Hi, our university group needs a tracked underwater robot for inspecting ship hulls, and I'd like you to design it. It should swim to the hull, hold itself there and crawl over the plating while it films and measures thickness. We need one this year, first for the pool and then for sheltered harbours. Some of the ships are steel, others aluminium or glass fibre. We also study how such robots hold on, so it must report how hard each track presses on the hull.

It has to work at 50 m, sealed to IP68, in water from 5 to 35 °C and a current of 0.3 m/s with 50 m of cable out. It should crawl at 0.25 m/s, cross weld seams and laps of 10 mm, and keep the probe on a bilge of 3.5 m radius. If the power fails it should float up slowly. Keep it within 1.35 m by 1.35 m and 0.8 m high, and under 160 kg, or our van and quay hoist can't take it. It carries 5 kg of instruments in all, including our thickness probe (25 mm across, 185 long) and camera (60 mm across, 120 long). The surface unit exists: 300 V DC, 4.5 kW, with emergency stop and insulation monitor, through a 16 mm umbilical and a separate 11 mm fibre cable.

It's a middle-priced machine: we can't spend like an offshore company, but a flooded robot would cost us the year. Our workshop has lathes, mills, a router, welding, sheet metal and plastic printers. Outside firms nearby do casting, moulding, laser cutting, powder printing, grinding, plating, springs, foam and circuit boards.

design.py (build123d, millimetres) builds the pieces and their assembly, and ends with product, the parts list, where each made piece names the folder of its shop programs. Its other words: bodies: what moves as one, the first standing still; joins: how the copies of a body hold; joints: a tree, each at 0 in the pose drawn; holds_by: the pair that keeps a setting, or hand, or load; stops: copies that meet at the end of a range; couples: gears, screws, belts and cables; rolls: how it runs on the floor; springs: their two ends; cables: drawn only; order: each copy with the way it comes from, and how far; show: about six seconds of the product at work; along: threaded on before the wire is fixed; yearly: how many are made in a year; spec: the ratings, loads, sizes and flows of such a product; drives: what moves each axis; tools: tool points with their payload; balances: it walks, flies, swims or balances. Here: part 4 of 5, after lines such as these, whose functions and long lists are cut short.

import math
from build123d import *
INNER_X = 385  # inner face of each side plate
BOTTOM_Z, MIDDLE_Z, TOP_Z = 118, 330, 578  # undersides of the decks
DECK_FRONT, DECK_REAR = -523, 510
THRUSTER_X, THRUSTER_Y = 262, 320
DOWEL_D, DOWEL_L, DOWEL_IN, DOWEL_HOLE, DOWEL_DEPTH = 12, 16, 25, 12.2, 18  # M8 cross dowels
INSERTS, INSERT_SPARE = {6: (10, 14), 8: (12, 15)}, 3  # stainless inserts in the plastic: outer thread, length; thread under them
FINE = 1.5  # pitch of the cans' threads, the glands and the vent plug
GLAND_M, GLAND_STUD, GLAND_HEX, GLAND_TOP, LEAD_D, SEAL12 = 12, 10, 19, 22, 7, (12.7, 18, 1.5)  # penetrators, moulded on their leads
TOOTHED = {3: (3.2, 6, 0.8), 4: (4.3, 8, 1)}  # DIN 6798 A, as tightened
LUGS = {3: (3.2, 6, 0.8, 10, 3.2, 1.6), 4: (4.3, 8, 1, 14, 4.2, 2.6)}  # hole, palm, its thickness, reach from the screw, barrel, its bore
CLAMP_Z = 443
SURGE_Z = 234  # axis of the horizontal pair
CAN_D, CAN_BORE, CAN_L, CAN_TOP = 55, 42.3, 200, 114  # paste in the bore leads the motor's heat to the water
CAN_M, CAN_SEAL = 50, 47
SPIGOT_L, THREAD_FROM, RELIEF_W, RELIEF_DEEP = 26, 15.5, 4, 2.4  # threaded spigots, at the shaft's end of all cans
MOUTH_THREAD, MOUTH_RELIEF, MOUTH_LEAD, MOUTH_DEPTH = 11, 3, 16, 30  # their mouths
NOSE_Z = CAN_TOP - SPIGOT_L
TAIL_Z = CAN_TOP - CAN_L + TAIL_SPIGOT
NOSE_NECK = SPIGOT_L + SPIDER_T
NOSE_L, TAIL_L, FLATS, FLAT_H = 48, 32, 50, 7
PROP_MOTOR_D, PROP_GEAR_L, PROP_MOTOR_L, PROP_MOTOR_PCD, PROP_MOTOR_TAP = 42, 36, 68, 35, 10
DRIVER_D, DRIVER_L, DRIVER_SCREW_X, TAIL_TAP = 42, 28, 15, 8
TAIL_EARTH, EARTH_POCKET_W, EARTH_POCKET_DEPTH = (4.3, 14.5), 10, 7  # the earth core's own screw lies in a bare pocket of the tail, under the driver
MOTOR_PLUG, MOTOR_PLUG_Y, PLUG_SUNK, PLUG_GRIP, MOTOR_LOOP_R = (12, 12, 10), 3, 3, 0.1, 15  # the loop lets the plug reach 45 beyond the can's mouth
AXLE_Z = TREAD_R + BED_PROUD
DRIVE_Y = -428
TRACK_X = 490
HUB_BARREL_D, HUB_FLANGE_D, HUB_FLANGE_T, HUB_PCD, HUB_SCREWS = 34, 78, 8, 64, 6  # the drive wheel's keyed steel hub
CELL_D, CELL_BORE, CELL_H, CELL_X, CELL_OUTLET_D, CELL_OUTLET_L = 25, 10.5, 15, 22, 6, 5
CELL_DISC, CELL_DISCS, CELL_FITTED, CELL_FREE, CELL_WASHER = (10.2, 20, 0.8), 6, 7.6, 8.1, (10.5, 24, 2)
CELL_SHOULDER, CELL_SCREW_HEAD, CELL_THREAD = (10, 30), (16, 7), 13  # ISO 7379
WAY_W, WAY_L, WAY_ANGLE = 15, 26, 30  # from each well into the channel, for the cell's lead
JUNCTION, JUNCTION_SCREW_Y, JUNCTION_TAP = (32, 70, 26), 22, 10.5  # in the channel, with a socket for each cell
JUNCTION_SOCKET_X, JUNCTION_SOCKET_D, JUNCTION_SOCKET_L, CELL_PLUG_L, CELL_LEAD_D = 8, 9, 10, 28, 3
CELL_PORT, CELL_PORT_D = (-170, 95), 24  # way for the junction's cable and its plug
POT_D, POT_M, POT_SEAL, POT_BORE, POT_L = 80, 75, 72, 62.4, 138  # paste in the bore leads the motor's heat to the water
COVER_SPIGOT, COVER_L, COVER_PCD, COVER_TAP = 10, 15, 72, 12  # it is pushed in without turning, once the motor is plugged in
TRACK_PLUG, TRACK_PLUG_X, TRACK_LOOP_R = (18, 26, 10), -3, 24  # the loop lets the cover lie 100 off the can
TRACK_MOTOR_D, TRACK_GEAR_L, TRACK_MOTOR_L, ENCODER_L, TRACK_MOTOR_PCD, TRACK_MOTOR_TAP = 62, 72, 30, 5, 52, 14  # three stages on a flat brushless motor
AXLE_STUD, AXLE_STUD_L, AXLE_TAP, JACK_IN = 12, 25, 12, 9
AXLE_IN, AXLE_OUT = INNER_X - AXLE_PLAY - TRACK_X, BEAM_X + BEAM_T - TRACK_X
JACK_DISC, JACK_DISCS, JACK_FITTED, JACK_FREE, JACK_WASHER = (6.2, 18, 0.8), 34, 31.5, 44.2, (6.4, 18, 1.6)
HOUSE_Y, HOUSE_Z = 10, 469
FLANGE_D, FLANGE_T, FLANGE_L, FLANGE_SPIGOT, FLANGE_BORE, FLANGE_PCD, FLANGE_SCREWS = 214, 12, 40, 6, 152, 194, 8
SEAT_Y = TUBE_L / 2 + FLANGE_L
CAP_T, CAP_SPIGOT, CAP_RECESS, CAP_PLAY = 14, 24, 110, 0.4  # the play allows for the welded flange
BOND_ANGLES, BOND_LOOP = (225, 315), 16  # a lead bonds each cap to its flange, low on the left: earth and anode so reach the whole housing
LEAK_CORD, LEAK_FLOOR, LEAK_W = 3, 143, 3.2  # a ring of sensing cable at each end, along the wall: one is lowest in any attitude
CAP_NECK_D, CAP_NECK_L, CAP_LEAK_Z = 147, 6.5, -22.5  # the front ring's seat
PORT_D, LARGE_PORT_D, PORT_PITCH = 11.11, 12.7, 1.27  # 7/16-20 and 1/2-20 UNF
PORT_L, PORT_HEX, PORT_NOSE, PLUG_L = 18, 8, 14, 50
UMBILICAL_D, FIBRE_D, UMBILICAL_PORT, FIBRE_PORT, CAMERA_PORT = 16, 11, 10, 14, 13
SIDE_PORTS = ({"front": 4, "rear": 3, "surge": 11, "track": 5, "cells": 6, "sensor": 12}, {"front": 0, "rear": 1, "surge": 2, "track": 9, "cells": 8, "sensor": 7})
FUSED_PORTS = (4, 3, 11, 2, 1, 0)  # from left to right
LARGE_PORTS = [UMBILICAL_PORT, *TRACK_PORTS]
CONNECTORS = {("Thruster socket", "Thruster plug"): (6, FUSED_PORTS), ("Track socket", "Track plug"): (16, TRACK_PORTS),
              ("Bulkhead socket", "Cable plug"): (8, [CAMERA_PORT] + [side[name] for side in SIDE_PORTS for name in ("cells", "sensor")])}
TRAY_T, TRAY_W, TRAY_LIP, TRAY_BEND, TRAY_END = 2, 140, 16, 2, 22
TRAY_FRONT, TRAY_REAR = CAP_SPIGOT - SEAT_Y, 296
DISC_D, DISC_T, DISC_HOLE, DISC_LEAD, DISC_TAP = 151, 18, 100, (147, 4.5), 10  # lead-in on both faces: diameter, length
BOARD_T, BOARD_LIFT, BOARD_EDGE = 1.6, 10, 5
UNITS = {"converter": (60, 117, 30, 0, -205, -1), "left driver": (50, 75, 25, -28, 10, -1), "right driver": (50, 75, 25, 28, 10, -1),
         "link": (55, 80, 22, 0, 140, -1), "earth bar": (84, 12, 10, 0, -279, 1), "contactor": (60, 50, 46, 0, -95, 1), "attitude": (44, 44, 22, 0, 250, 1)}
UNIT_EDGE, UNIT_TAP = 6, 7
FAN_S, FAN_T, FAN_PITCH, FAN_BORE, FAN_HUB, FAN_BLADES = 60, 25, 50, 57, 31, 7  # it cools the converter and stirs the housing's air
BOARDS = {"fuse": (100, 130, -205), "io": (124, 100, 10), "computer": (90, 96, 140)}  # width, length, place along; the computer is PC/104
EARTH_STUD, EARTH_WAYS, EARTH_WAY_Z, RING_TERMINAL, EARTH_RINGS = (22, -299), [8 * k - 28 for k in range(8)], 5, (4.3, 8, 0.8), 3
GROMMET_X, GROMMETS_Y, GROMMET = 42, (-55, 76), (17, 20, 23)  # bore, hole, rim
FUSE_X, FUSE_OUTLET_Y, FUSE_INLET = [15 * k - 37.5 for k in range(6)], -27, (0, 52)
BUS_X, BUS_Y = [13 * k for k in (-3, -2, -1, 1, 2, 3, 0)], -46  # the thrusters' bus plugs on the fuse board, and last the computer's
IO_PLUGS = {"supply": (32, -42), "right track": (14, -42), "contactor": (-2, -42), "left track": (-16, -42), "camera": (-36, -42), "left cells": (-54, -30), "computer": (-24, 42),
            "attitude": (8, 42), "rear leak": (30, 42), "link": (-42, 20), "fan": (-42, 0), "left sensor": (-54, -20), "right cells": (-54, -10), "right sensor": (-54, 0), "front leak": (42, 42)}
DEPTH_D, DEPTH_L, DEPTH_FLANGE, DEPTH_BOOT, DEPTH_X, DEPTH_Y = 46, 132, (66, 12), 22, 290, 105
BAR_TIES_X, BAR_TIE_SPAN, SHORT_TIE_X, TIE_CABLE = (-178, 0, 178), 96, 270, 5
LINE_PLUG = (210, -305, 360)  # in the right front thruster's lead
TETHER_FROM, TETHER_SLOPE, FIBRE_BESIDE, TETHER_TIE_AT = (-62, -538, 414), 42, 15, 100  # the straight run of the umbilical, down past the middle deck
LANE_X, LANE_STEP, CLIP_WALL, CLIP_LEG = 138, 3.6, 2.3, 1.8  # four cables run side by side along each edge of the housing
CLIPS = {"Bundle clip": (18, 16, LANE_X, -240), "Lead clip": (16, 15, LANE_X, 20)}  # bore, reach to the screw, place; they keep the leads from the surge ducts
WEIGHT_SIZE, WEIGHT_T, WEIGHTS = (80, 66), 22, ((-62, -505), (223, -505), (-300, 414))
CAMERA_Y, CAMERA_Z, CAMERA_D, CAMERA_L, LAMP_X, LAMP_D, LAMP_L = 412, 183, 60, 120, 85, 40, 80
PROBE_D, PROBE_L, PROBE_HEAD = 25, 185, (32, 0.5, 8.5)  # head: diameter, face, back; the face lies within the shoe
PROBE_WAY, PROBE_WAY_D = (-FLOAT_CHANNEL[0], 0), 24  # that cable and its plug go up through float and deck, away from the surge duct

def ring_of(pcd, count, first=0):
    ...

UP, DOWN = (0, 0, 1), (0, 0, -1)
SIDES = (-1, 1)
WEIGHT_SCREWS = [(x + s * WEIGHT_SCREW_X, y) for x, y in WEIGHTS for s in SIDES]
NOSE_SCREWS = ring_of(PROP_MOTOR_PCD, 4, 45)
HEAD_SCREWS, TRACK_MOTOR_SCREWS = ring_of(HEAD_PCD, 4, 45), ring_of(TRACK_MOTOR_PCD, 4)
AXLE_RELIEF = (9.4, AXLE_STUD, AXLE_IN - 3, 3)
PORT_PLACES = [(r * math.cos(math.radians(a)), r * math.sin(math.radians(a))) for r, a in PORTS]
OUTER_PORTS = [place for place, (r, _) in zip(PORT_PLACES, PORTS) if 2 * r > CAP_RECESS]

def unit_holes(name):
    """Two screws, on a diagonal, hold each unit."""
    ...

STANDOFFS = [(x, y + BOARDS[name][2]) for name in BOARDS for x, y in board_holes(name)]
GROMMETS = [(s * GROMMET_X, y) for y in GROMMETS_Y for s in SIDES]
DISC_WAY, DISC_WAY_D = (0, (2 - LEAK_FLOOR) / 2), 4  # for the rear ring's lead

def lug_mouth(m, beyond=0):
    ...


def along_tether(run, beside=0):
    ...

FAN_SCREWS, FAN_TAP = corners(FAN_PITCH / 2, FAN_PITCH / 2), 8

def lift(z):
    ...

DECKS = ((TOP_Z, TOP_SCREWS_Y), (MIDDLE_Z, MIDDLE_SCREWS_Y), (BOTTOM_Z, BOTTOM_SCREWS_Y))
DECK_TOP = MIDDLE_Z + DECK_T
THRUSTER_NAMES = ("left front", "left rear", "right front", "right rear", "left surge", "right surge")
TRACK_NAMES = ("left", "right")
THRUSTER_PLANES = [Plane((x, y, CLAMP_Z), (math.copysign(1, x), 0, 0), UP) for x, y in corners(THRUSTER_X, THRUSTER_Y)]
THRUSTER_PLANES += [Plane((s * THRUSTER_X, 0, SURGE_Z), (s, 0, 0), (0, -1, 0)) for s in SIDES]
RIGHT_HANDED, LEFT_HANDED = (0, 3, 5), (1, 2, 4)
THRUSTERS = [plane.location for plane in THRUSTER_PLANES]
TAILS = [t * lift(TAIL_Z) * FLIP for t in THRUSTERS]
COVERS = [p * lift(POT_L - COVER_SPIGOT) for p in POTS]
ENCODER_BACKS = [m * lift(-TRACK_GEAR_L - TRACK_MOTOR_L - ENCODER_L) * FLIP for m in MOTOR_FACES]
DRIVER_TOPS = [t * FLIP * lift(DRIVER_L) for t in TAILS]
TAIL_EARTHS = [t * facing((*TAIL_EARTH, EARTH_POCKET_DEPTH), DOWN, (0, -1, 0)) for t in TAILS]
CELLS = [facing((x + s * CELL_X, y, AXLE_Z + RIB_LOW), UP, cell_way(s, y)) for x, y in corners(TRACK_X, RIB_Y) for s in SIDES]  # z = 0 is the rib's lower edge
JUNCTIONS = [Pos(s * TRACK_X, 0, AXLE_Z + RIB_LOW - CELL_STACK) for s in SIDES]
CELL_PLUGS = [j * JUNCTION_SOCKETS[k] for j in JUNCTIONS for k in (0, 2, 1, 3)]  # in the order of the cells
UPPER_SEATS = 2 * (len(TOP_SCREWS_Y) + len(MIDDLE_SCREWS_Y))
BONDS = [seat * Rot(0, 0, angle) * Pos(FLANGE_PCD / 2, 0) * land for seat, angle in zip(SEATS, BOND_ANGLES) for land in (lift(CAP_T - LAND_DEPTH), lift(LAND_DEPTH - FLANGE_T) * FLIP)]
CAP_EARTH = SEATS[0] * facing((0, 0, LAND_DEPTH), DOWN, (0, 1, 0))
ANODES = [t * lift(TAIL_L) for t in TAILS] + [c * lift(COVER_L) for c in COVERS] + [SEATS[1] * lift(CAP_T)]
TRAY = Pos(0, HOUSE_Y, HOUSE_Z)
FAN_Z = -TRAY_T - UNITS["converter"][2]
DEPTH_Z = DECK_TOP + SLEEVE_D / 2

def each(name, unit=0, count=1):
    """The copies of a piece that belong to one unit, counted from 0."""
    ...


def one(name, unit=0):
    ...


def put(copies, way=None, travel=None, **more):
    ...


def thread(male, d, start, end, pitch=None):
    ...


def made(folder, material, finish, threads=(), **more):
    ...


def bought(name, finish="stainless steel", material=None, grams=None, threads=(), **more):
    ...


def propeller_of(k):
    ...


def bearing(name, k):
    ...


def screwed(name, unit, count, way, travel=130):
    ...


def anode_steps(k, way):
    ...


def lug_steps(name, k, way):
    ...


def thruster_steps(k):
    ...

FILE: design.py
def bracket_steps(k):
    plane = THRUSTER_PLANES[k]
    return [{"group": f"bracket {k + 1}", "steps": [put(one("Thruster bracket", k)), *[put(each("Bracket dowel", 2 * k + i, 3), plane.y_dir * s, 25) for i, s in enumerate(SIDES)],
                                                    put(one("Bracket pin", k), -plane.x_dir, 15)]},
            put(f"@bracket {k + 1}", -plane.x_dir, 20), *screwed("Bracket", k, 4, plane.x_dir, 80)]


def thruster_fitting(k):
    inward = -THRUSTER_PLANES[k].x_dir
    way_in = put(f"@thruster {k + 1}", path=[list(inward * 6), [0, 0, 150]]) if k < 4 else put(f"@thruster {k + 1}", inward, 150)
    return [thruster_steps(k), way_in, put(one("Thruster clamp", k), inward, 40), put(each("Clamp screw", k, 2), inward, 70)]


def side_steps(n):
    """A side plate with its drive, its three thruster brackets, its horizontal thruster and its ribs; then, apart, the steps of its beds."""
    out, inward = (SIDES[n], 0, 0), (-SIDES[n], 0, 0)
    drive = {"group": f"drive {n + 1}", "steps": [
        put([one(f"Track {part}", n) for part in ("gearhead", "motor", "encoder", "output")]), put(one("Drive shaft", n), out, 40), put(one("Drive sleeve", n), out, 200),
        put(bearing("Head bearing", n), out, 175), put(one("Drive circlip", 2 * n), out, 165),
        {"group": f"head {n + 1}", "steps": [put(one("Drive head", n)), *[put(copy, out, 25) for copy in each("Drive seal", n, 2)], put(one("Drive O-ring", n), inward, 15)]},
        put(f"@head {n + 1}", out, 235), put(each("Motor screw seal", n, 4), out, 15), put(each("Motor screw", n, 4), out, 100),
        put(one("Drive can", n), inward, 120), put(one("Drive plug", n), inward, 35),
        {"group": f"cover {n + 1}", "steps": [put(one("Drive cover", n)), put(one("Drive gland seal", n), inward, 10), put(one("Drive gland", n), inward, 15), put(one("Cover O-ring", n), out, 15)]},
        put(f"@cover {n + 1}", inward, 20), *screwed("Cover", n, 4, inward, 25), *anode_steps(len(THRUSTERS) + n, inward)]}
    cells = [put(one("Cell junction", n), UP, 50), put(each("Junction screw", n, 2), UP, 40), put(each("Cell plug", 2 * n, 2), FORE, 15), put(each("Cell plug", 2 * n + 1, 2), AFT, 15),
             *[put(each(name, n, 4), UP, 50) for name in ("Cell washer", "Cell spring", "Load cell")]]
    beds = [step for b, name, more, way_in, screws, way in ((2 * n, "Load bed", cells, (DOWN, 50), each("Cell screw", n, 4), DOWN), (2 * n + 1, "Slide bed", [], (out, 130), each("Bed screw", n, 2), UP)) for step in (
        {"group": f"bed {b + 1}", "steps": [put(one(name, n)), put(one("Guide strip", 2 * b), inward, 15), put(each("Strip screw", 2 * b, 3), inward, 30), *more]},
        put(f"@bed {b + 1}", *way_in), put(screws, way, 55))]
    thrusters = (2 * n, 2 * n + 1, 4 + n)
    return {"group": f"side {n + 1}", "steps": [
        put(one("Side plate", n)), drive, put(f"@drive {n + 1}", inward, 200), *screwed("Head", n, 4, out, 60),
        *[step for k in thrusters for step in bracket_steps(k)], *thruster_fitting(4 + n),
        *[step for r in (2 * n, 2 * n + 1) for step in (
            {"group": f"rib {r + 1}", "steps": [put(one("Track rib", r)), put(each("Rib dowel", r, 4), (0, -1, 0), 25), put(one("Bed insert", r), UP, 20),
                                                put(each("Cell insert", r, 2), DOWN, 40)]}, put(f"@rib {r + 1}", out, 20))],
        *screwed("Rib", n, 4, inward, 75)]}, beds


def track_steps(n):
    out, inward = (SIDES[n], 0, 0), (-SIDES[n], 0, 0)
    idler = {"group": f"idler {n + 1}", "steps": [put(one("Idler wheel", n)), put(bearing("Wheel bearing", 3 * n + 1), inward, 45), put(one("Idler axle", n), out, 190),
                                                  put(bearing("Wheel bearing", 3 * n + 2), out, 85), put(one("Wheel spacer", 3 * n + 1), inward, 95)]}
    beam_group = {"group": f"beam {n + 1}", "steps": [put(one("Track beam", n)), put(bearing("Wheel bearing", 3 * n), inward, 20)]}
    wheel = {"group": f"wheel {n + 1}", "steps": [put(one("Drive wheel", n)), put(one("Wheel hub", n), inward, 100), *screwed("Wheel", n, HUB_SCREWS, out, 100)]}
    return [*side_steps(n)[1], put(one("Drive circlip", 2 * n + 1), out, 125), put(one("Wheel key", n), UP, 15), wheel, put(f"@wheel {n + 1}", out, 150), idler, put(f"@idler {n + 1}", out, 65),
            put([one("Wheel spacer", 3 * n), one("Wheel spacer", 3 * n + 2)], out, 70), put(one("Track belt", n), out, 160),
            *[step for k in (4 * n + 1, 4 * n + 3) for step in (put(one("Guide strip", k), out, 60), put(each("Strip screw", k, 3), out, 30))],
            beam_group, put(f"@beam {n + 1}", out, 40), *screwed("Beam", n, 4, out, 75), put(one("End collar", n), out, 25), *screwed("Shaft", n, 1, out, 45),
            put(each("Jack washer", n, 2), AFT, 20), put(each("Jack spring", n, 2), AFT, 20), put(each("Jack washer", 2 + n, 2), AFT, 20), put(each("Jack screw", n, 2), AFT, 90),
            put(one("Axle washer", n), inward, 25), put(one("Axle nut", n), inward, 25), put(one("Axle cap", n), out, 15), put(one("Axle screw", n), out, 20)]


def deck_dowels(level):
    first = sum(2 * len(ys) for _, ys in DECKS[:level])
    return put([one("Deck dowel", first + k) for k in range(2 * len(DECKS[level][1]))], DOWN, 25)


def deck_screws(level, n):
    count = len(DECKS[level][1])
    numbers = [sum(2 * len(ys) for _, ys in DECKS[:level]) + n * count + k for k in range(count)]
    screws = [one("Deck screw", k) if k < UPPER_SEATS else one("Bottom deck screw", k - UPPER_SEATS) for k in numbers]
    return [put([one("Deck washer", k) for k in numbers], (SIDES[n], 0, 0), 20), put(screws, (SIDES[n], 0, 0), 80)]


FORE, AFT = (0, -1, 0), (0, 1, 0)
MATED = [(one(socket, k), one(plug, k)) for (socket, plug), (_, ports) in CONNECTORS.items() for k in range(len(ports))] + [(f"{name} socket-1", f"{name} plug-1") for name in ("Umbilical", "Fibre")]
UNIT_COPIES = dict(zip(UNITS, ("Converter-1", "Track driver-1", "Track driver-2", "Fibre link-1", "Earth bar-1", "Contactor-1", "Attitude sensor-1")))
ELECTRONICS = {"group": "electronics", "steps": [
    put("Tray-1"), put(each("Standoff", 0, len(STANDOFFS)), DOWN, 20), put(each("Grommet", 0, len(GROMMETS)), UP, 10),
    put("Earth stud-1", DOWN, 15), *[put(copy, UP, 15) for copy in each("Earth ring terminal", 0, EARTH_RINGS)], put("Earth nut-1", UP, 15),
    *[step for k, (name, copy) in enumerate(UNIT_COPIES.items()) for step in (put(copy, (0, 0, UNITS[name][-1]), 20), put(each("Unit screw", k, 2), (0, 0, -UNITS[name][-1]), 20))],
    put(["Fan frame-1", "Fan rotor-1"], DOWN, 20), put(each("Fan screw", 0, 4), DOWN, 35), put("Tray disc-1", AFT, 15), put(each("Tray screw", 1, 2), FORE, 15),
    {"group": "front cap", "steps": [put("Front cap-1"), *lug_steps("Cap earth", 0, AFT), *[put(socket, FORE, 45) for socket, _ in MATED[::-1]], put("Cap O-ring-2", AFT, 25), put("Cap O-ring-1", AFT, 20)]},
    put("@front cap", FORE, 20), put(each("Tray screw", 0, 2), AFT, 15), put(each("Leak probe", 0, 2), in_place="wound"),
    put(["Fuse board-1", "IO board-1", "Computer-1"], UP, 30), put(each("Board screw", 0, len(STANDOFFS)), UP, 20)]}
HOUSING = {"group": "housing", "steps": [
    put("Housing tube-1"), put("Housing flange-1", FORE, 15), put("Housing flange-2", AFT, 15), put(each("Saddle liner", 0, 2), in_place="wound"),
    ELECTRONICS, put("@electronics", FORE, 2 * SEAT_Y), put(each("Cap screw", 0, FLANGE_SCREWS), FORE, 35),
    {"group": "rear cap", "steps": [put("Rear cap-1"), put("Cap O-ring-4", FORE, 25), put("Cap O-ring-3", FORE, 20)]},
    put("@rear cap", AFT, 35), put(each("Cap screw", 1, FLANGE_SCREWS), AFT, 35), put("Vent seal-1", AFT, 10), put("Vent plug-1", AFT, 20), *anode_steps(len(ANODES) - 1, AFT),
    *[step for k, way in enumerate((FORE, AFT, AFT, FORE)) for step in lug_steps("Bond", k, way)]]}
MIDDLE = {"group": "middle deck", "steps": [
    put("Middle deck-1"), deck_dowels(1), put(each("Float insert", 0, 4), DOWN, 20),
    *[step for k in range(2) for step in (
        {"group": f"saddle {k + 1}", "steps": [put(one("Housing saddle", k)), put(each("Saddle insert", k, 2), DOWN, 20), put(each("Strap insert", k, 2), UP, 20)]}, put(f"@saddle {k + 1}", UP, 20))],
    put(each("Saddle screw", 0, 4), DOWN, 50)]}
PROBE = {"group": "probe", "steps": [
    put("Ultrasonic probe-1"), put("Probe shoe-1", UP, 200), put("Probe circlip-2", UP, 185), put("Probe spring-1", UP, 185), put("Probe holder-1", UP, 145), put("Probe circlip-1", UP, 25),
    put("Probe guide nut-1", (-1, 0, 0), 40), put("Probe guide screw-1", UP, 140)]}
ORDER = [
    put("Bottom deck-1"), deck_dowels(2), put(each("Weight insert", 0, len(WEIGHT_SCREWS)) + each("Holder insert", 0, 3), DOWN, 20),
    put(each("Trim weight", 0, len(WEIGHTS)), DOWN, 15), put(each("Weight screw", 0, len(WEIGHT_SCREWS)), DOWN, 45),
    {"group": "camera saddle", "steps": [put("Camera saddle-1"), put(each("Mount insert", 0, 2), DOWN, 20), put(each("Clamp insert", 0, 4), UP, 20)]},
    put("@camera saddle", UP, 20), *screwed("Mount", 0, 2, DOWN, 40), put(["Camera-1", "Camera window-1"], UP, 40), *[put([one("Lamp", k), one("Lamp lens", k)], UP, 40) for k in range(2)], put("Camera clamp-1", UP, 40),
    *screwed("Camera", 0, 4, UP, 120),
    side_steps(0)[0], put("@side 1", (-1, 0, 0), 230), *deck_screws(2, 0), MIDDLE, put("@middle deck", (1, 0, 0), 780), *deck_screws(1, 0),
    side_steps(1)[0], put("@side 2", (1, 0, 0), 230), *deck_screws(2, 1), *deck_screws(1, 1),
    put("Float-1", FORE, 800), *screwed("Float", 0, 4, DOWN, 240), PROBE, put("@probe", DOWN, 90), *screwed("Holder", 0, 3, DOWN, 140),
    *[step for k in range(4) for step in thruster_fitting(k)],
    HOUSING, put("@housing", UP, 340), put(each("Housing strap", 0, 2), UP, 130), put(each("Strap screw", 0, 4), UP, 25),
    put([plug for _, plug in MATED], FORE, 60), put("Line plug-1", FORE, 30),
    *screwed("Tether", 0, 1, UP, 60), put("Tether washer-2", DOWN, 30), put("Tether grip-1", DOWN, 26), put("Tether washer-3", DOWN, 20), put("Tether nut-1", DOWN, 20),
    {"group": "depth sensor", "steps": [put(["Depth sensor-1", "Sensor boot-1"]), put("Sensor sleeve-1", (-1, 0, 0), 110)]},
    put(each("Bundle clip", 0, 2) + each("Lead clip", 0, 2), UP, 20), put(each("Clip screw", 0, 4), UP, 25), put("@depth sensor", UP, 30),
    put(each("Sensor tie", 0, 2) + each("Bar tie", 0, 3) + ["Short tie-1", "Post tie-1", "Wide tie-1", "Tether tie-1"], in_place="tied"),
    {"group": "top deck", "steps": [put("Top deck-1"), deck_dowels(0)]}, put("@top deck", UP, 130), *deck_screws(0, 0), *deck_screws(0, 1),
    put(each("Umbilical tie", 0, 2), in_place="tied"),
    *track_steps(0), *track_steps(1)]


def cable(d, *way, finish="black rubber", first="frame", rest="frame"):
    """A cable along a line of corners, each swept as widely as its legs allow; it starts on the body first, and lies on rest from there."""
    way = [Vector(p) for p in way]
    legs = [b - a for a, b in zip(way, way[1:])]
    room = [leg.length / (1 if k in (0, len(legs) - 1) else 2) for k, leg in enumerate(legs)]
    through = [(way[0], legs[0])]
    for k, corner in enumerate(way[1:-1]):
        reach = min(room[k], room[k + 1], 12 * d)
        through += [(corner - legs[k].normalized() * reach, legs[k]), (corner + legs[k + 1].normalized() * reach, legs[k + 1])]
    through += [(way[-1], legs[-1])]
    through = [pair for k, pair in enumerate(through) if k == 0 or (pair[0] - through[k - 1][0]).length > 1]
    return {"d": d, "finish": finish, "through": [[first if k == 0 else rest, [round(v, 2) for v in p], [round(v, 3) for v in t.normalized()]] for k, (p, t) in enumerate(through)]}


def seen_from(place, *way):
    return [(place * Pos(*p)).position for p in way]


def to_plug(port, ahead):
    """The last two corners of an outside cable: ahead of its plug, and the socket's contacts."""
    x, z = PORT_PLACES[port]
    return (x, PLUG_TAIL - ahead, HOUSE_Z + z), (x, CONTACTS_Y, HOUSE_Z + z)


def lane(side, y, outer, upper):
    """A corner on one of the four lines through a bundle clip."""
    return side * (LANE_X + outer * LANE_STEP), y, DECK_TOP + CLIP_WALL + CLIPS["Bundle clip"][0] / 2 + upper * LANE_STEP


def side_cables(n):
    s, port = SIDES[n], SIDE_PORTS[n]
    x, driver_z, post = s * THRUSTER_X, CLAMP_Z + TAIL_Z, s * (INNER_X - LEAD_D / 2)
    bed, gland_end = f"{TRACK_NAMES[n]} load bed", seen_from(COVERS[n], (0, 0, COVER_L + SEAL12[2] - GLAND_STUD))[0]
    front_run = ([(-200, -345, 265), (-200, -345, 385)], [(LINE_PLUG[0], -252, 265), (LINE_PLUG[0], -252, LINE_PLUG[2]), LINE_PLUG, (LINE_PLUG[0], -375, LINE_PLUG[2])])[n]
    to_hole = ([(-185, -433, 147), (-190, -448, 185), (post, -512, 175), (post, -512, 250), (post, -512, 310), (-280, -385, 295), (-275, -380, 385)],
               [(185, -422, 147), (190, -410, 185), (post, -340, 175), (post, -340, 310), (250, -390, 295), (245, -385, 380)])[n]
    cell_run = ([(-350, -355, 160), (post, -504, 185), (post, -504, 250), (post, -504, 320), (-305, -375, 305), (-298, -372, 380), (-210, -460, 354), (-80, -490, 364)],
                [(345, -360, 160), (345, -500, 165), (340, -548, 135), (305, BAR_CABLE_Y, BOTTOM_Z + 3), (250, BAR_CABLE_Y, BOTTOM_Z + 3), (-160, BAR_CABLE_Y, BOTTOM_Z + 3), (-205, BAR_CABLE_Y, BOTTOM_Z + 3),
                 (-245, -545, 150), (-240, -490, 205), (-238, -395, 290), (-230, -390, 395), (-80, -515, 390)])[n]
    return [
        cable(LEAD_D, (x, -THRUSTER_Y, driver_z), (x, -THRUSTER_Y, 265), *front_run, (s * 160, -430, 440), *to_plug(port["front"], 55)),
        cable(LEAD_D, (x, THRUSTER_Y, driver_z), (x, THRUSTER_Y, 265), (s * 200, 295, 265), (s * 200, 295, 385), (s * (LANE_X + LANE_STEP), 215, DECK_TOP + LEAD_D / 2), lane(s, 40, 1, -1), lane(s, -420, 1, -1), (s * 165, -440, 460), *to_plug(port["rear"], 80)),
        cable(LEAD_D, (x, -TAIL_Z, SURGE_Z), (x, 185, SURGE_Z), (s * 205, 185, 275), (s * 195, 110, 280), (s * 195, 110, 420), lane(s, 70, -1, -1), lane(s, -415, -1, -1), (s * 150, -455, 430), *to_plug(port["surge"], 90)),
        cable(LEAD_D, gland_end, (s * 185, DRIVE_Y, AXLE_Z), *to_hole, (s * 105, -470, 372), *to_plug(port["track"], 65)),
        cable(4, gland_end, *seen_from(ENCODER_BACKS[n], *TRACK_LOOP)),
        cable(TIE_CABLE - 0.5, *seen_from(JUNCTIONS[n], (0, 0, JUNCTION[2])), (s * TRACK_X, 0, 125), (s * 500, *CELL_PORT), (s * 350, *CELL_PORT), (s * 350, -290, 85), *cell_run,
              *to_plug(port["cells"], 90), first=bed),
        *[cable(CELL_LEAD_D, *seen_from(cell, *[(reach, 0, -CELL_H / 2) for reach in (CELL_D / 2 + CELL_OUTLET_L, WAY_L)]), *seen_from(plug, (0, 3, 120), (0, 0, 60), (0, 0, JUNCTION_SOCKET_L)), rest=bed)
          for cell, plug in zip(CELLS[4 * n:4 * n + 4], CELL_PLUGS[4 * n:])],
        cable(5, (s * LAMP_X, CAMERA_Y - LAMP_L / 2 - 14, CAMERA_Z), (s * LAMP_X, 315, CAMERA_Z), (s * 18, 315, CAMERA_Z), (s * 18, CAMERA_Y - CAMERA_L / 2, CAMERA_Z))]


def wire(d, colour, *way):
    """A lead inside the housing, in the tray's coordinates."""
    return cable(d, *[(x, y + HOUSE_Y, z + HOUSE_Z) for x, y, z in way], finish=colour + " plastic")


def from_port(port, dx=0, dz=0, bend=14):
    """From a socket's contacts to a first corner, so far clear of the cap's spigot, or of the socket in its recess."""
    x, z = PORT_PLACES[port]
    clear = TRAY_FRONT if (x, z) in OUTER_PORTS else PORT_L - CAP_T - SEAT_Y
    return [(x + dx, y, z + dz) for y in (-SEAT_Y - CAP_T, clear - min(bend, 14), clear + bend)]


def terminal(name, across, above=14):
    """The last two corners of a lead to a unit on the tray."""
    _, length, h, x, y, side = UNITS[name]
    z = side * (h / 2 + 2) - TRAY_T * (side < 0)
    return (x + across, y - length / 2 + 5, z + side * above), (x + across, y - length / 2 + 5, z)


def earth_way(k, ahead=8):
    _, length, _, _, y, _ = UNITS["earth bar"]
    return [(EARTH_WAYS[k], y - length / 2 + dy, EARTH_WAY_Z) for dy in (-ahead, ahead - 1, length - 2)]


def pad(board, x, y, above=22):
    return (x, BOARDS[board][2] + y, BOARD_LIFT + BOARD_T + above), (x, BOARDS[board][2] + y, BOARD_LIFT + BOARD_T)


def upward(side, dx, dy, reach=32, row=0):
    """Through a grommet of the tray, from below."""
    return [(side * GROMMET_X + dx, GROMMETS_Y[row] + dy, z) for z in (-reach, reach)]


PLUG_TAIL = HOUSE_Y - SEAT_Y - CAP_T - PORT_HEX - PLUG_L
CONTACTS_Y = PLUG_TAIL + PLUG_L - PORT_NOSE
BAR_CABLE_Y = DECK_FRONT - TIE_CABLE / 2
MOTOR_GAP = NOSE_Z - PROP_GEAR_L - PROP_MOTOR_L - TAIL_Z - DRIVER_L
PLUG_LEAD_Z = 4  # over the face of its socket

MOTOR_LOOP = [(MOTOR_LOOP_R, -MOTOR_PLUG_Y, MOTOR_GAP), (MOTOR_LOOP_R, -MOTOR_PLUG_Y, 10), *[(x * MOTOR_LOOP_R, y * MOTOR_LOOP_R, z) for x, y, z in ((1, 1, 10), (-1, 1, 8), (-1, -1, 6), (1, -1, PLUG_LEAD_Z))],
              (MOTOR_LOOP_R, MOTOR_PLUG_Y, PLUG_LEAD_Z), (MOTOR_PLUG[0] / 2, MOTOR_PLUG_Y, PLUG_LEAD_Z)]
TRACK_LOOP = [(0, 0, 13), *[(x * TRACK_LOOP_R, y * TRACK_LOOP_R, z) for x, y, z in ((1, 0, 13), (1, 1, 12), (-1, 1, 9), (-1, -1, 6), (1, -1, PLUG_LEAD_Z), (1, 0, PLUG_LEAD_Z))], (TRACK_PLUG_X + TRACK_PLUG[0] / 2, 0, PLUG_LEAD_Z)]
LEAK_LEAD = ring_of(CAP_NECK_D + 1.8, 1, 72)[0]
EARTH_CORE = "green and yellow plastic"
# Rails
#   300 V DC, 16 A, 20 A peak: surface supply, with breaker, emergency stop and insulation monitor > umbilical (port 11) > converter, and contactor pole 1 > fuse board, 6 x 4 A 500 V DC.
#   Earth: umbilical > stud on the tray > earth bar > a core of each thruster's cable, which ends on a lug and screw of its own in the tail;
#     and from that stud > lug inside the front cap > bonding lead > flanges and tube > bonding lead > rear cap and its anode.
#   24 V, 25 A: converter > IO board, and contactor pole 2 > both track drivers. On the board, a 5 A fuse feeds all but camera and lamps.
#   5 V, 3 A: IO board > computer, attitude sensor, both leak rings.
#   The black 3 mm leads are the returns of fuse board and track drivers; every other circuit has all its cores in one sheath.
#   Three RS485 buses leave the computer's isolated card: thrusters (by the fuse board), tracks and IO board, outside sensors. Each lead has its own plug.
# Loads
#   Thrusters, 2.2 A each, 3 A peak: driver in the tail, whose plug takes phases and Hall sensors; fuse board, earth bar and thrusters' bus by ports 1 to 5 and 12.
#   Track motors, 9 A each, 11 A peak, and their encoders: a plug under the can's cover; track drivers, by ports 6 and 10. No motor has a brake.
#     Ways of these ports: two for each phase, three for the Hall sensors, two for the encoder, two for their supply, three spare.
#   Load cells, each plugged into its track's junction (ports 7, 9), depth sensor (8), ultrasonic probe (13): 24 V behind a resettable fuse, and the sensors' bus, from the IO board.
#   Camera (14), which feeds the lamps: 24 V behind a 2 A resettable fuse and a limiting resistor of their own, dimmer and the sensors' bus from the IO board; its video goes by the white coaxial lead to the fibre link.
#   Fan and fibre link: 24 V from the IO board. Data and video to the surface: fibre link, by port 15.
#   Contactor coil: IO board, which drops it on a leak or after 0.5 s without the link; a leak's alarm also opens the surface supply.
CABLES = [
    cable(UMBILICAL_D, *to_plug(UMBILICAL_PORT, 70)[::-1], (110, -500, 395), (200, -538, 470), (135, -538, 622), (-85, -538, 622), along_tether(0), along_tether(525), (420, -565, 8), (530, -593, 8)),
    cable(FIBRE_D, *to_plug(FIBRE_PORT, 90)[::-1], (95, -535, 420), (175, -556, 500), (120, -553, 603), (-62, -553, 603), along_tether(20, FIBRE_BESIDE), along_tether(2 * TETHER_TIE_AT - 20, FIBRE_BESIDE),
          (115, -555, 120), (230, -562, 6), (335, -587, 6)),
    *side_cables(0), *side_cables(1),
    cable(6, (DEPTH_X - DEPTH_BOOT, DEPTH_Y, DEPTH_Z), (225, DEPTH_Y, DEPTH_Z), lane(1, 60, 0, 0.6), lane(1, -50, 0, 0.6), lane(1, -125, -1, 1), lane(1, -330, -1, 1), (90, -480, 370), *to_plug(SIDE_PORTS[1]["sensor"], 55)),
    cable(6, (0, 0, PROBE_L + 10), (0, 0, 266), (PROBE_WAY[0] / 2, 0, 266), (PROBE_WAY[0] / 2, 0, 215), (*PROBE_WAY, 215), (*PROBE_WAY, 405), lane(-1, -130, -1, 1), lane(-1, -350, -1, 1), (-105, -460, 365),
          *to_plug(SIDE_PORTS[0]["sensor"], 98), first="probe"),
    cable(LEAD_D, (0, CAMERA_Y - CAMERA_L / 2 - 14, CAMERA_Z), (0, 240, CAMERA_Z), (-175, 215, 165), (-205, 100, 215), (-205, 100, 425), lane(-1, 70, 0, 0.75), lane(-1, -30, 0, 0.75), lane(-1, -130, 1, 1), lane(-1, -350, 1, 1), (-110, -440, 415), *to_plug(CAMERA_PORT, 50)),
    *[cable(3, *seen_from(top, *MOTOR_LOOP)) for top in DRIVER_TOPS],
    *[cable(1.5, *seen_from(tail, (TAIL_EARTH[0], 0, TAIL_L + SEAL12[2] - GLAND_STUD)), *seen_from(land * lift(TOOTHED[3][2]), lug_mouth(3, TAIL_EARTH[1] - LUGS[3][3]), lug_mouth(3)), finish=EARTH_CORE)
      for tail, land in zip(TAILS, TAIL_EARTHS)],
    *[cable(2.5, *seen_from(cap * lift(TOOTHED[4][2]), lug_mouth(4), lug_mouth(4, BOND_LOOP)), *seen_from(flange * lift(TOOTHED[4][2]), lug_mouth(4, BOND_LOOP), lug_mouth(4)), finish=EARTH_CORE)
      for cap, flange in (BONDS[:2], BONDS[2:])],  # sheathed stainless strand, which sea water leaves alone
    cable(2, *seen_from(CAP_EARTH * lift(TOOTHED[4][2]), lug_mouth(4), lug_mouth(4, 7)), *seen_from(TRAY, (4, -314, 19), (8, EARTH_STUD[1] - 3, 2), (EARTH_STUD[0] - 4, EARTH_STUD[1], 2)), finish=EARTH_CORE),
    wire(3, "red", *from_port(UMBILICAL_PORT, 2.2, 1, 26), (20, -290, 56), (-15, -150, 56), *terminal("contactor", -15, 31)),
    wire(3, "black", *from_port(UMBILICAL_PORT, -2.2, 1, 22), (10, -295, 63), (0, -200, 63), *pad("fuse", FUSE_INLET[0], FUSE_INLET[1] + 3.75, 51)),
    wire(3.5, "red and black", *from_port(UMBILICAL_PORT, 0, -2.1, 18), (5, -316, -20), (-10, -290, -44), *terminal("converter", -10, 25)),
    wire(2, "green and yellow", *from_port(UMBILICAL_PORT, 0, 2.9, 10), (EARTH_STUD[0] + 10, EARTH_STUD[1] - 18, 1.2), (EARTH_STUD[0] + 2, EARTH_STUD[1] - 3.5, 1)),
    wire(2, "green and yellow", (EARTH_STUD[0] + 4, EARTH_STUD[1], 1.2), (44, -305, 3), (44, -305, 20), (EARTH_WAYS[7], -295, 20), *earth_way(7)),
    *[wire(1.5, "green and yellow", *from_port(port, 1.8, -1.2, 8), *earth_way(k)) for k, port in enumerate(FUSED_PORTS)],
    wire(3, "red", *terminal("contactor", -3, 18)[::-1], *pad("fuse", FUSE_INLET[0], FUSE_INLET[1] - 3.75, 31)),
    *[wire(4, "red and black", *from_port(port, -0.9, 0, 20), (x, -268, 46), *pad("fuse", x, FUSE_OUTLET_Y, 34)) for port, x in zip(FUSED_PORTS, FUSE_X)],
    *[wire(1.5, "blue", *from_port(port, 1.8, 1.2), *pad("fuse", x, BUS_Y, 20)) for port, x in zip(FUSED_PORTS, BUS_X)],
    wire(2, "blue", *pad("fuse", BUS_X[-1], BUS_Y, 38)[::-1], (-10, -200, 68), (-10, 60, 68), *pad("computer", 10, -44, 40)),
    wire(3, "orange", *terminal("converter", 22, 20)[::-1], (42, -250, -37), (44, -90, -32), *upward(1, 4, -3), (48, -115, 48), *terminal("contactor", 20, 23)),
    *[wire(3, "black", *terminal("converter", s * 16, 14)[::-1], (s * 38, -262, -31), (s * 38, -100, -24), (s * 22, -70, -30), *terminal(name + " driver", s * 4, 14)) for name, s in zip(TRACK_NAMES, SIDES)],
    wire(3.5, "orange and black", *terminal("converter", 8, 26)[::-1], (38, -256, -44), *upward(1, -3, 3, 42), *pad("io", *IO_PLUGS["supply"], 30)),
    *[wire(3, "orange", *terminal("contactor", across, 33)[::-1], (s * 40, -105, 58), *upward(s, s, 4)[::-1], *terminal(name + " driver", s * 12, 15)) for name, s, across in zip(TRACK_NAMES, SIDES, (-24, 10))],
    *[wire(4, "black", *from_port(SIDE_PORTS[n]["track"]), (s * 54, -275, -28), (s * 54, -110, -28), (s * 26, -70, -40), *terminal(name + " driver", -s * 4, 23)) for n, (name, s) in enumerate(zip(TRACK_NAMES, SIDES))],
    *[wire(1.5, "blue", *terminal(name + " driver", -s * 14, 14)[::-1], *upward(s, -s * 6, -1, 30), *pad("io", *IO_PLUGS[name + " track"], 18)) for name, s in zip(TRACK_NAMES, SIDES)],
    *[wire(2, "grey", *from_port(SIDE_PORTS[n][lead]), (x, -262, -50), (x, -100, -50), *upward(SIDES[n], dx, dy, 44), *pad("io", *IO_PLUGS[f"{TRACK_NAMES[n]} {lead}"], 30))
      for n, lead, x, dx, dy in ((0, "cells", -50, -4, -2), (0, "sensor", -46, -1, -5), (1, "sensor", 42, -1, -5), (1, "cells", 48, 5, 1))],
    wire(3.2, "grey", *from_port(CAMERA_PORT, -1.35), (-40, -262, -48), (-40, -100, -48), *upward(-1, 3, -3, 44), *pad("io", *IO_PLUGS["camera"], 32)),
    wire(2.5, "white", *from_port(CAMERA_PORT, 1.6), (-35, -262, -54), (-35, -100, -54), (-20, 60, -50), *terminal("link", 18, 32)),
    wire(1.5, "red and black", (-FAN_S / 2, UNITS["converter"][4], FAN_Z - 2), (-46, UNITS["converter"][4], FAN_Z - 2), *upward(-1, -5, 3, 34), *pad("io", *IO_PLUGS["fan"], 22)),
    wire(1.5, "yellow", *terminal("contactor", 4, 28)[::-1], (4, -60, 53), *pad("io", *IO_PLUGS["contactor"], 41)),
    wire(3, "grey", *pad("io", *IO_PLUGS["computer"])[::-1], *pad("computer", -20, -44)),
    wire(2, "grey", *pad("io", *IO_PLUGS["attitude"], 44)[::-1], (20, 200, 55), *terminal("attitude", 0, 42)),
    wire(1.5, "grey", *pad("io", *IO_PLUGS["rear leak"], 46)[::-1], *[(0, y, -DISC_WAY[1]) for y in (TRAY_REAR - 30, TRAY_REAR + (DISC_T - LEAK_CORD) / 2)]),
    wire(1.5, "grey", *pad("io", *IO_PLUGS["front leak"], 36)[::-1], (28, -30, 66), *[(LEAK_LEAD[0], y, LEAK_LEAD[1]) for y in (TRAY_FRONT + 30, -SEAT_Y - CAP_LEAK_Z - 1)]),
    wire(1.5, "orange", *pad("io", *IO_PLUGS["link"], 16)[::-1], *upward(-1, -3, -4, 30, 1)[::-1], *terminal("link", -2, 17)),
    wire(3, "blue", *pad("computer", -40, -20, 22)[::-1], *upward(-1, 0, 4, 35, 1)[::-1], *terminal("link", -14, 20)),
    wire(2, "yellow", *from_port(FIBRE_PORT), (35, -262, -56), (35, -100, -56), (8, 50, -44), *terminal("link", 8, 29)),
]

BEIGE, WHITE, BLUE, BLACK_ANODISED = "#e0dacd plastic", "#f2f2f0 plastic", "#2058a4 plastic", "#16191f anodised aluminium"
ALUMINIUM, STAINLESS, ACETAL = "aluminium 6061-T6", "stainless steel 316", "acetal (POM)"
THRUSTER_MOTOR = "brushless planetary gear motor 42 mm, 300 V 600 W, Hall sensors, one high-speed stage 6.7:1, 2400 rpm, 2.2 N m, keyed shaft"
TRACK_MOTOR = "brushless planetary gear motor 62 mm, 24 V 200 W, three stages 100:1, 30 rpm, 40 N m, encoder 500 counts"
WET_BEARING = "BEARING 6004 full ceramic, zirconia, PEEK cage, open, clearance C4"  # its plastic seat closes the outer ring in cold water
AXIAL_FAN = "axial fan 60 x 60 x 25, 24 V 2 W, 38 m3/h, closed corners"
CAMERA, LAMP = "underwater colour camera 60 x 120, 24 V 4 W, 100 m", "underwater LED lamp 40 x 80, 24 V 15 W, 100 m"
DEPTH_SENSOR = "depth sensor 46 x 148 with flange and cable boot, 10 bar, 24 V, RS485"
DOWEL = bought("cross dowel barrel nut M8, 12 x 16, slotted, stainless steel A4", material=STAINLESS, grams=10.4, threads=[thread(False, 8, (-DOWEL_D / 2, 0, -DOWEL_L / 2), (DOWEL_D / 2, 0, -DOWEL_L / 2))])
# Screws, nuts, pins and washers are A4 stainless, set with threadlocker in metal, dowels and inserts, but with contact paste where they earth or bond; named by size alone
SCREWS = {"Deck screw": "ISO4762 M8x70", "Bottom deck screw": "ISO7380 M8x70", "Bracket screw": "ISO4762 M8x70", "Bracket pin": "ISO2338 4x12", "Driver screw": "ISO4762 M3x30",
          "Nose screw": "ISO4762 M4x50", "Anode screw": "ISO4762 M4x16", "Duct screw": "ISO10642 M4x25", "Outlet screw": "ISO7380 M2.5x8", "Drive pin": "ISO2338 4x24", "Propeller screw": "ISO4762 M5x16",
          "Motor screw": "ISO4762 M5x90", "Head screw": "ISO4762 M6x45", "Shaft screw": "ISO4762 M8x30", "Axle nut": "ISO7040 M12", "Axle screw": "ISO4762 M6x16", "Wheel screw": "ISO4762 M6x70",
          "Jack screw": "ISO4017 M6x80", "Rib screw": "ISO4762 M8x70", "Beam screw": "ISO4762 M8x65", "Junction screw": "ISO4762 M4x35", "Bed screw": "ISO10642 M6x30",
          "Strip screw": "ISO4762 M4x20", "Cap screw": "ISO4762 M6x30", "Saddle screw": "ISO10642 M8x40", "Strap screw": "ISO4762 M6x16", "Tray screw": "ISO4762 M4x10",
          "Standoff": "STANDOFF M3x12", "Board screw": "ISO4762 M3x6", "Unit screw": "ISO4762 M3x8", "Weight screw": "ISO4762 M6x35", "Camera screw": "ISO4762 M6x60", "Mount screw": "ISO4762 M6x35",
          "Fan screw": "ISO4762 M4x30", "Clip screw": "ISO4762 M5x12", "Earth stud": "ISO4762 M4x12", "Earth nut": "ISO10511 M4", "Holder screw": "ISO4762 M6x25", "Float screw": "ISO4762 M8x150",
          "Tether screw": "ISO7380 M10x50", "Tether nut": "ISO7040 M10", "Tail screw": "ISO10642 M3x10", "Cover screw": "ISO4762 M4x16",
          "Tail earth screw": "ISO4762 M3x8", "Cap earth screw": "ISO4762 M4x8", "Bond screw": "ISO4762 M4x8", "Probe guide screw": "ISO4762 M6x130", "Probe guide nut": "ISO4032 M6",
          **{f"{name} washer": "ISO7089 M8" for name in ("Deck", "Bracket", "Rib", "Beam")}, **{f"{name} washer": "ISO7089 M6" for name in ("Head", "Wheel", "Mount", "Camera", "Holder")},
          **{f"{name} bearing {ring}": f"BEARING {size}" for name, size in (("Thruster", 6901), ("Head", 6004)) for ring in ("inner", "outer")}}


def module(name, unit, finish, grams, material="aluminium", threads=()):
    return bought(name, finish, material, grams, [*threads, *[thread(False, 3, (x, y, 0), (x, y, UNIT_TAP)) for x, y in unit_holes(unit)]])


def bought_insert(m, grams):
    outer, length = INSERTS[m]
    return bought(f"threaded insert M{m} in M{outer} x {length}, slotted, A4", material=STAINLESS, grams=grams, threads=[thread(True, outer, 0, -length), thread(False, m, 0, -length)])


def bought_socket(ways, large):
    size, d, grams = ("1/2-20", LARGE_PORT_D, 60) if large else ("7/16-20", PORT_D, 40)
    return bought(f"underwater bulkhead connector {size} UNF with O-ring, {ways} ways, 600 V 10 A", material=STAINLESS, grams=grams, threads=[thread(True, d, 0, -PORT_L, PORT_PITCH)])


def pressing(angle):
    """The four vertical thrusters, each turned the way that presses the tracks to the hull."""
    return {f"{name} thruster": -angle if k in RIGHT_HANDED else angle for k, name in enumerate(THRUSTER_NAMES[:4])}


product = {
    "name": "Hybrid swimming and crawling hull inspection robot",
    "yearly": 1,
    "pieces": {
        **{name: made(name.lower().replace(" ", "_"), "PP", BEIGE) for name in (
            "Side plate", "Top deck", "Middle deck", "Bottom deck", "Thruster bracket", "Thruster clamp", "Track beam", "Track rib", "Housing saddle", "Camera saddle", "Camera clamp")},
        "Thruster can": made("thruster_can", ALUMINIUM, BLACK_ANODISED, [thread(False, CAN_M, CAN_L, CAN_L - MOUTH_THREAD, FINE)]),
        "Thruster nose": made("thruster_nose", ALUMINIUM, BLACK_ANODISED, [thread(True, CAN_M, THREAD_FROM, NOSE_NECK - RELIEF_W, FINE)]),
        "Thruster tail": made("thruster_tail", ALUMINIUM, BLACK_ANODISED),
        "Thruster sleeve": made("thruster_sleeve", ALUMINIUM, "aluminium"),
        "Strut spider": made("strut_spider", ALUMINIUM, BLACK_ANODISED),
        "Propeller shaft": made("propeller_shaft", STAINLESS, "chrome"),
        "Propeller cap": made("propeller_cap", STAINLESS, "stainless steel"),
        "Propeller": made("propeller", "PA12", "black plastic"),
        "Left propeller": made("left_propeller", "PA12", "black plastic"),
        "Duct": made("duct", ACETAL, BLUE),
        "Duct outlet": made("duct_outlet", ACETAL, BLUE),
        "Drive head": made("drive_head", ALUMINIUM, BLACK_ANODISED, [thread(True, POT_M, THREAD_FROM, SPIGOT_L - RELIEF_W, FINE)]),
        "Drive cover": made("drive_cover", ALUMINIUM, BLACK_ANODISED),
        "Drive can": made("drive_can", ALUMINIUM, BLACK_ANODISED, [thread(False, POT_M, 0, MOUTH_THREAD, FINE)]),
        "Drive sleeve": made("drive_sleeve", ALUMINIUM, "aluminium"),
        "Drive shaft": made("drive_shaft", STAINLESS, "stainless steel"),
        "Idler axle": made("idler_axle", STAINLESS, "stainless steel", [thread(True, AXLE_STUD, AXLE_IN - AXLE_STUD_L, AXLE_RELIEF[2])]),
        "Wheel spacer": made("wheel_spacer", STAINLESS, "stainless steel"),
        "End collar": made("end_collar", STAINLESS, "stainless steel"),
        "Axle cap": made("axle_cap", STAINLESS, "stainless steel"),
        "Wheel hub": made("wheel_hub", STAINLESS, "stainless steel"),
        "Drive wheel": made("drive_wheel", ACETAL, WHITE),
        "Idler wheel": made("idler_wheel", ACETAL, WHITE),
        "Slide bed": made("slide_bed", "HDPE", WHITE),
        "Load bed": made("load_bed", "HDPE", WHITE),
        "Guide strip": made("guide_strip", "HDPE", WHITE),
        "Housing tube": made("housing_tube", ALUMINIUM, "#d4d6dc anodised aluminium"),
        "Housing flange": made("housing_flange", ALUMINIUM, "#d4d6dc anodised aluminium"),
        "Front cap": made("front_cap", ALUMINIUM, "#b9a08c anodised aluminium"),
        "Rear cap": made("rear_cap", ALUMINIUM, "#b9a08c anodised aluminium"),
        "Housing strap": made("housing_strap", STAINLESS, "stainless steel"),
        "Tray": made("tray", "aluminium 5052-H32", "aluminium"),
        "Tray disc": made("tray_disc", ACETAL, WHITE),
        "Fuse board": made("fuse_board", "FR4", "green"),
        "IO board": made("io_board", "FR4", "green"),
        "Probe holder": made("probe_holder", ACETAL, WHITE),
        "Probe shoe": made("probe_shoe", ACETAL, WHITE),
        "Probe spring": made("probe_spring", "stainless steel 304", "stainless steel"),
        "Float": made("float", "foam", "#e4dfcf foam"),  # rigid closed-cell PVC foam
        **{name: bought(size) for name, size in SCREWS.items()},
        **{f"{name} dowel": DOWEL for name in ("Deck", "Rib", "Bracket")},
        **{f"{name} insert": bought_insert(8, 7) for name in ("Cell", "Saddle", "Float")},
        **{f"{name} insert": bought_insert(6, 5.3) for name in ("Bed", "Strap", "Mount", "Clamp", "Holder", "Weight")},
        "Wheel bearing inner": bought(WET_BEARING, "white ceramic", "ceramic", 20),
        "Wheel bearing outer": bought(WET_BEARING, "white ceramic", "ceramic", 33),
        "Thruster gearhead": bought(THRUSTER_MOTOR, "steel", "steel", 260, [thread(False, 4, (x, y, 0), (x, y, -PROP_MOTOR_TAP)) for x, y in NOSE_SCREWS]),
        "Thruster motor": bought(THRUSTER_MOTOR, "black steel", "steel", 510),
        "Thruster output": bought(THRUSTER_MOTOR, "steel", "steel", 17),
        "Thruster driver": bought("potted brushless motor driver 42 x 28, 300 V 3 A, RS485", "dark green plastic", "epoxy", 70),
        "Track gearhead": bought(TRACK_MOTOR, "steel", "steel", 1300, [thread(False, 5, (x, y, 0), (x, y, -TRACK_MOTOR_TAP)) for x, y in TRACK_MOTOR_SCREWS]),
        "Track motor": bought(TRACK_MOTOR, "black steel", "steel", 440),
        "Track encoder": bought(TRACK_MOTOR, "black plastic", "PBT-GF30", 10),
        "Track output": bought(TRACK_MOTOR, "steel", "steel", 56),
        "Thruster O-ring": bought("ORING 43x2", "black rubber", "rubber NBR"),
        "Drive O-ring": bought("ORING 68x2", "black rubber", "rubber NBR"),
        "Cover O-ring": bought("ORING 58x2", "black rubber", "rubber NBR"),
        "Cap O-ring": bought("ORING 145.64x3.53", "black rubber", "rubber NBR"),
        "Thruster seal": bought("pressure-rated rotary shaft seal 12 x 22 x 7, FKM, 10 bar, stainless spring", "black rubber", "rubber FKM", 4),
        "Drive seal": bought("pressure-rated rotary shaft seal 20 x 35 x 7, NBR, 10 bar, stainless spring", "black rubber", "rubber NBR", 9),
        "Nose screw seal": bought("bonded seal washer M4, 4.5 x 7 x 1, stainless and nitrile", material=STAINLESS, grams=0.2),
        "Motor screw seal": bought("bonded seal washer M5, 5.7 x 9 x 1, stainless and nitrile", material=STAINLESS, grams=0.3),
        **{f"{name} seal": bought("bonded seal washer M12, 12.7 x 18 x 1.5, stainless and nitrile", material=STAINLESS, grams=1.4) for name in ("Vent", "Thruster gland", "Drive gland")},
        "Vent plug": bought("screw plug DIN908 M12x1.5, stainless steel A4, hexagon socket 6", material=STAINLESS, grams=13.4, threads=[thread(True, GLAND_M, 0, -12, FINE)]),
        **{name: bought("underwater cable penetrator M12x1.5, potted and moulded on its 7 mm lead, 30 bar", material=STAINLESS, grams=22, threads=[thread(True, GLAND_M, 0, -GLAND_STUD, FINE)])
           for name in ("Thruster gland", "Drive gland")},
        "Anode": bought("zinc ring anode 48 x 24 x 10, two holes for M4", "zinc", "zinc", 94),
        "Thruster circlip": bought("shaft circlip DIN 471 12 x 1, groove 11.5 x 1.1", "blackened spring steel", "spring steel", 0.5, flexible=True),
        "Drive circlip": bought("shaft circlip DIN 471 20 x 1.2, groove 19 x 1.3, stainless", material="stainless spring steel 301", grams=1.3, flexible=True),
        "Probe circlip": bought("shaft circlip DIN 471 25 x 1.2, groove 23.9 x 1.3, stainless", material="stainless spring steel 301", grams=1.9, flexible=True),
        "Wheel key": bought("parallel key DIN 6885 A 6 x 6 x 56, stainless", material=STAINLESS, grams=15.6),
        "Axle washer": bought("heavy washer DIN 7349 M12, 13 x 30 x 6, A4", material=STAINLESS, grams=27),
        "Propeller washer": bought("wedge-locking washer pair DIN 25201 M5, 5.4 x 9 x 2.2, A4", material=STAINLESS, grams=0.7),
        "Shaft washer": bought("wedge-locking washer pair DIN 25201 M8, 8.7 x 13.5 x 2, A4", material=STAINLESS, grams=1.3),
        "Float washer": bought("penny washer M8, 8.4 x 40 x 1.5, A4", material=STAINLESS, grams=14),
        "Jack washer": bought("large washer ISO 7093 M6, 6.4 x 18 x 1.6, A4", material=STAINLESS, grams=2.8),
        "Jack spring": bought(f"stack of {JACK_DISCS} disc springs 18 x 6.2 x 0.8, stainless, free length {JACK_FREE}, 670 N at {JACK_FITTED}", material=STAINLESS, grams=48),
        "Tether washer": bought("large washer ISO 7093 M10, 10.5 x 30 x 2.5, A4", material=STAINLESS, grams=12),
        "Tether grip": bought("woven aramid lace-up cable grip for 15 to 20 mm, with strop and solid thimble, 8 kN", "black nylon", "pa66", 45),
        "Track belt": bought("timing belt round-tooth 14 mm, toothed both sides, 100 wide, endless, 2492 long, 178 teeth", "#262b35 rubber", "rubber", 3050, flexible=True),
        "Load cell": bought("sealed through-hole load cell 25 x 10.5 x 15, 1 kN, strain gauge bridge, moulded lead", material=STAINLESS, grams=42),
        "Cell spring": bought(f"stack of {CELL_DISCS} disc springs DIN 2093 B 20 x 10.2 x 0.8, stainless, free length {CELL_FREE}, 170 N at {CELL_FITTED}", material=STAINLESS, grams=9),
        "Cell washer": bought("washer BS 4320 C M10, 10.5 x 24 x 2, A4", material=STAINLESS, grams=5.8),
        "Cell screw": bought("shoulder screw ISO 7379 10 x 30, M8, A4", material=STAINLESS, grams=34, threads=[thread(True, 8, 0, -CELL_THREAD)]),
        "Cell junction": bought("potted underwater amplifier for four load cells, 32 x 70 x 26, 24 V 1 W, RS485, four sockets", "black plastic", "epoxy", 95),
        "Cell plug": bought("moulded micro underwater cable plug with locking sleeve, keyed, 4 ways", "black rubber", "rubber CR", 3),
        "Motor plug": bought("latching elbow plug, keyed, 8 ways, 600 V 5 A", "black plastic", "PBT-GF30 V0", 2),
        "Drive plug": bought("latching elbow plug, keyed, 12 ways, 250 V 13 A", "black plastic", "PBT-GF30 V0", 6),
        "Tail earth washer": bought("toothed lock washer DIN 6798 A M3, A4", material=STAINLESS, grams=0.1),
        **{f"{name} washer": bought("toothed lock washer DIN 6798 A M4, A4", material=STAINLESS, grams=0.2) for name in ("Cover", "Bond", "Cap earth")},
        "Tail earth lug": bought("ring terminal M3, tinned copper, for 1 mm2", "tin", "copper", 0.4),
        "Cap earth lug": bought("ring terminal M4, tinned copper, for 2.5 mm2, with barrel", "tin", "copper", 1),
        "Bond lug": bought("ring terminal M4, stainless steel A4, swaged on its bonding lead", material=STAINLESS, grams=0.9),
        **{socket: bought_socket(ways, ports[0] in LARGE_PORTS) for (socket, _), (ways, ports) in CONNECTORS.items()},
        "Umbilical socket": bought("underwater power inlet socket 1/2-20 UNF with O-ring, 3 poles, 600 V 25 A", material=STAINLESS, grams=60, threads=[thread(True, LARGE_PORT_D, 0, -PORT_L, PORT_PITCH)]),
        **{plug: bought(f"moulded underwater cable plug with locking sleeve, keyed, {ways} ways, 600 V 10 A", "#5a1f28 rubber", "rubber CR", 11) for (_, plug), (ways, _) in CONNECTORS.items()},
        "Line plug": bought("moulded underwater in-line plug and socket with locking sleeve, 6 ways, 600 V 10 A", "#8c2a45 rubber", "rubber CR", 18),
        "Fibre socket": bought("underwater optical bulkhead connector 7/16-20 UNF with O-ring, one fibre", material=STAINLESS, grams=40, threads=[thread(True, PORT_D, 0, -PORT_L, PORT_PITCH)]),
        "Fibre plug": bought("moulded underwater optical plug with locking sleeve, keyed, one fibre", "black rubber", "rubber CR", 9),
        "Umbilical plug": bought("moulded underwater cable plug with locking sleeve, keyed, 3 poles, 600 V 25 A", "black rubber", "rubber CR", 11),
        "Earth ring terminal": bought("ring terminal M4, tinned copper, for 2.5 mm2", "tin", "copper", 0.25),
        "Grommet": bought("rubber grommet, bore 17, hole 20, panel 2", "black rubber", "rubber", 1.5, flexible=True),
        "Clamp screw": bought("hexagon flange bolt DIN 6921 M8 x 70, A4", material=STAINLESS, grams=35, threads=[thread(True, 8, -48, -70)]),
        "Saddle liner": bought("self-adhesive rubber strip EPDM 30 x 2", "#8d9096 rubber", "rubber EPDM", 37, flexible=True),
        "Computer": bought("PC/104 computer with opto-isolated serial card, 4 x RS485, 5 V 10 W", "green", "FR4", 220),
        "Converter": module("DC-DC converter 300 V to 24 V 600 W, isolated, fused input, thermal cut-out, with heat sink", "converter", BLACK_ANODISED, 350,
                            threads=[thread(False, 4, (x, y, UNITS["converter"][2]), (x, y, UNITS["converter"][2] - FAN_TAP)) for x, y in FAN_SCREWS]),
        "Fan frame": bought(AXIAL_FAN, "black plastic", "PBT-GF30", 38),
        "Fan rotor": bought(AXIAL_FAN, "dark grey plastic", "PBT-GF30", 26),
        "Track driver": module("brushless servo driver 24 V 12 A, 20 A peak, encoder input, RS485", "left driver", "#2f55a0 anodised aluminium", 130),
        "Fibre link": module("Ethernet and video fibre converter 24 V 4 W", "link", "grey paint", 110),
        "Leak probe": bought("leak sensing cable 3 x 460, two electrodes, 5 V", "orange plastic", "TPE", 5, flexible=True),
        "Earth bar": module("brass earth bar, 8 ways, 4 mm2", "earth bar", "brass", 78, "brass"),
        "Contactor": module("DC contactor, two poles 400 V 30 A, coil 24 V 3 W", "contactor", "black plastic", 240, "PBT-GF30 V0"),
        "Attitude sensor": module("attitude and heading sensor 5 V 0.5 W, serial", "attitude", "orange plastic", 55),
        "Depth sensor": bought(DEPTH_SENSOR, material=STAINLESS, grams=835),
        "Sensor boot": bought(DEPTH_SENSOR, "black rubber", "rubber CR", 15),
        "Sensor sleeve": bought("cold-shrink rubber sleeve EPDM, for 46 mm, 77 long", "#62656e rubber", "rubber EPDM", 20),
        "Camera": bought(CAMERA, BLACK_ANODISED, "aluminium", 480),
        "Camera window": bought(CAMERA, "clear", "acrylic", 10),
        "Lamp": bought(LAMP, BLACK_ANODISED, "aluminium", 190),
        "Lamp lens": bought(LAMP, "clear", "acrylic", 4),
        "Ultrasonic probe": bought("underwater ultrasonic thickness and flaw probe 25 x 185, 24 V 2 W, RS485", material=STAINLESS, grams=335),
        **{name: bought(f"P-clip {d} mm, band 12 wide, rubber-lined stainless steel, M5", "black rubber", STAINLESS, round(2 + 0.4 * d)) for name, (d, *_) in CLIPS.items()},
        "Trim weight": bought("plastic-coated lead trim weight 80 x 66 x 22, 1 kg", "#a9c22c plastic", "lead", 1000),
        **{name: bought(f"cable tie 4.8 x {length}, nylon, 220 N", "black nylon", "pa66", 2, flexible=True)
           for name, length in (("Sensor tie", 300), ("Bar tie", 300), ("Short tie", 200), ("Umbilical tie", 300), ("Post tie", 200), ("Wide tie", 300), ("Tether tie", 200))},
    },
    "bodies": {
        "frame": ["Bottom deck-1"],
        **{f"{name} propeller": [propeller_of(k), *each("Thruster bearing inner", k, 2), *[one(piece, k) for piece in (
            "Thruster output", "Propeller shaft", "Thruster circlip", "Drive pin", "Propeller cap", "Propeller washer", "Propeller screw")]] for k, name in enumerate(THRUSTER_NAMES)},
        **{f"{name} drive wheel": [one("Wheel bearing inner", 3 * n), *each("Drive circlip", n, 2), one("Wheel spacer", 3 * n), *each("Wheel washer", n, HUB_SCREWS), *each("Wheel screw", n, HUB_SCREWS), *[
            one(piece, n) for piece in ("Track output", "Drive shaft", "Head bearing inner", "Wheel key", "Wheel hub", "Drive wheel", "End collar", "Shaft washer", "Shaft screw")]]
           for n, name in enumerate(TRACK_NAMES)},
        **{f"{name} idler": [one("Idler wheel", n), *each("Wheel bearing outer", n, 3)[1:]] for n, name in enumerate(TRACK_NAMES)},
        **{f"{name} load bed": [one("Load bed", n), one("Cell junction", n), *each("Junction screw", n, 2), *each("Cell plug", n, 4), *each("Cell washer", n, 4), *each("Guide strip", 2 * n, 2), *each("Strip screw", 2 * n, 6)]
           for n, name in enumerate(TRACK_NAMES)},
        "probe": ["Ultrasonic probe-1", "Probe shoe-1", *each("Probe circlip", 0, 2), "Probe guide screw-1", "Probe guide nut-1"],
        "fan rotor": ["Fan rotor-1"],
    },
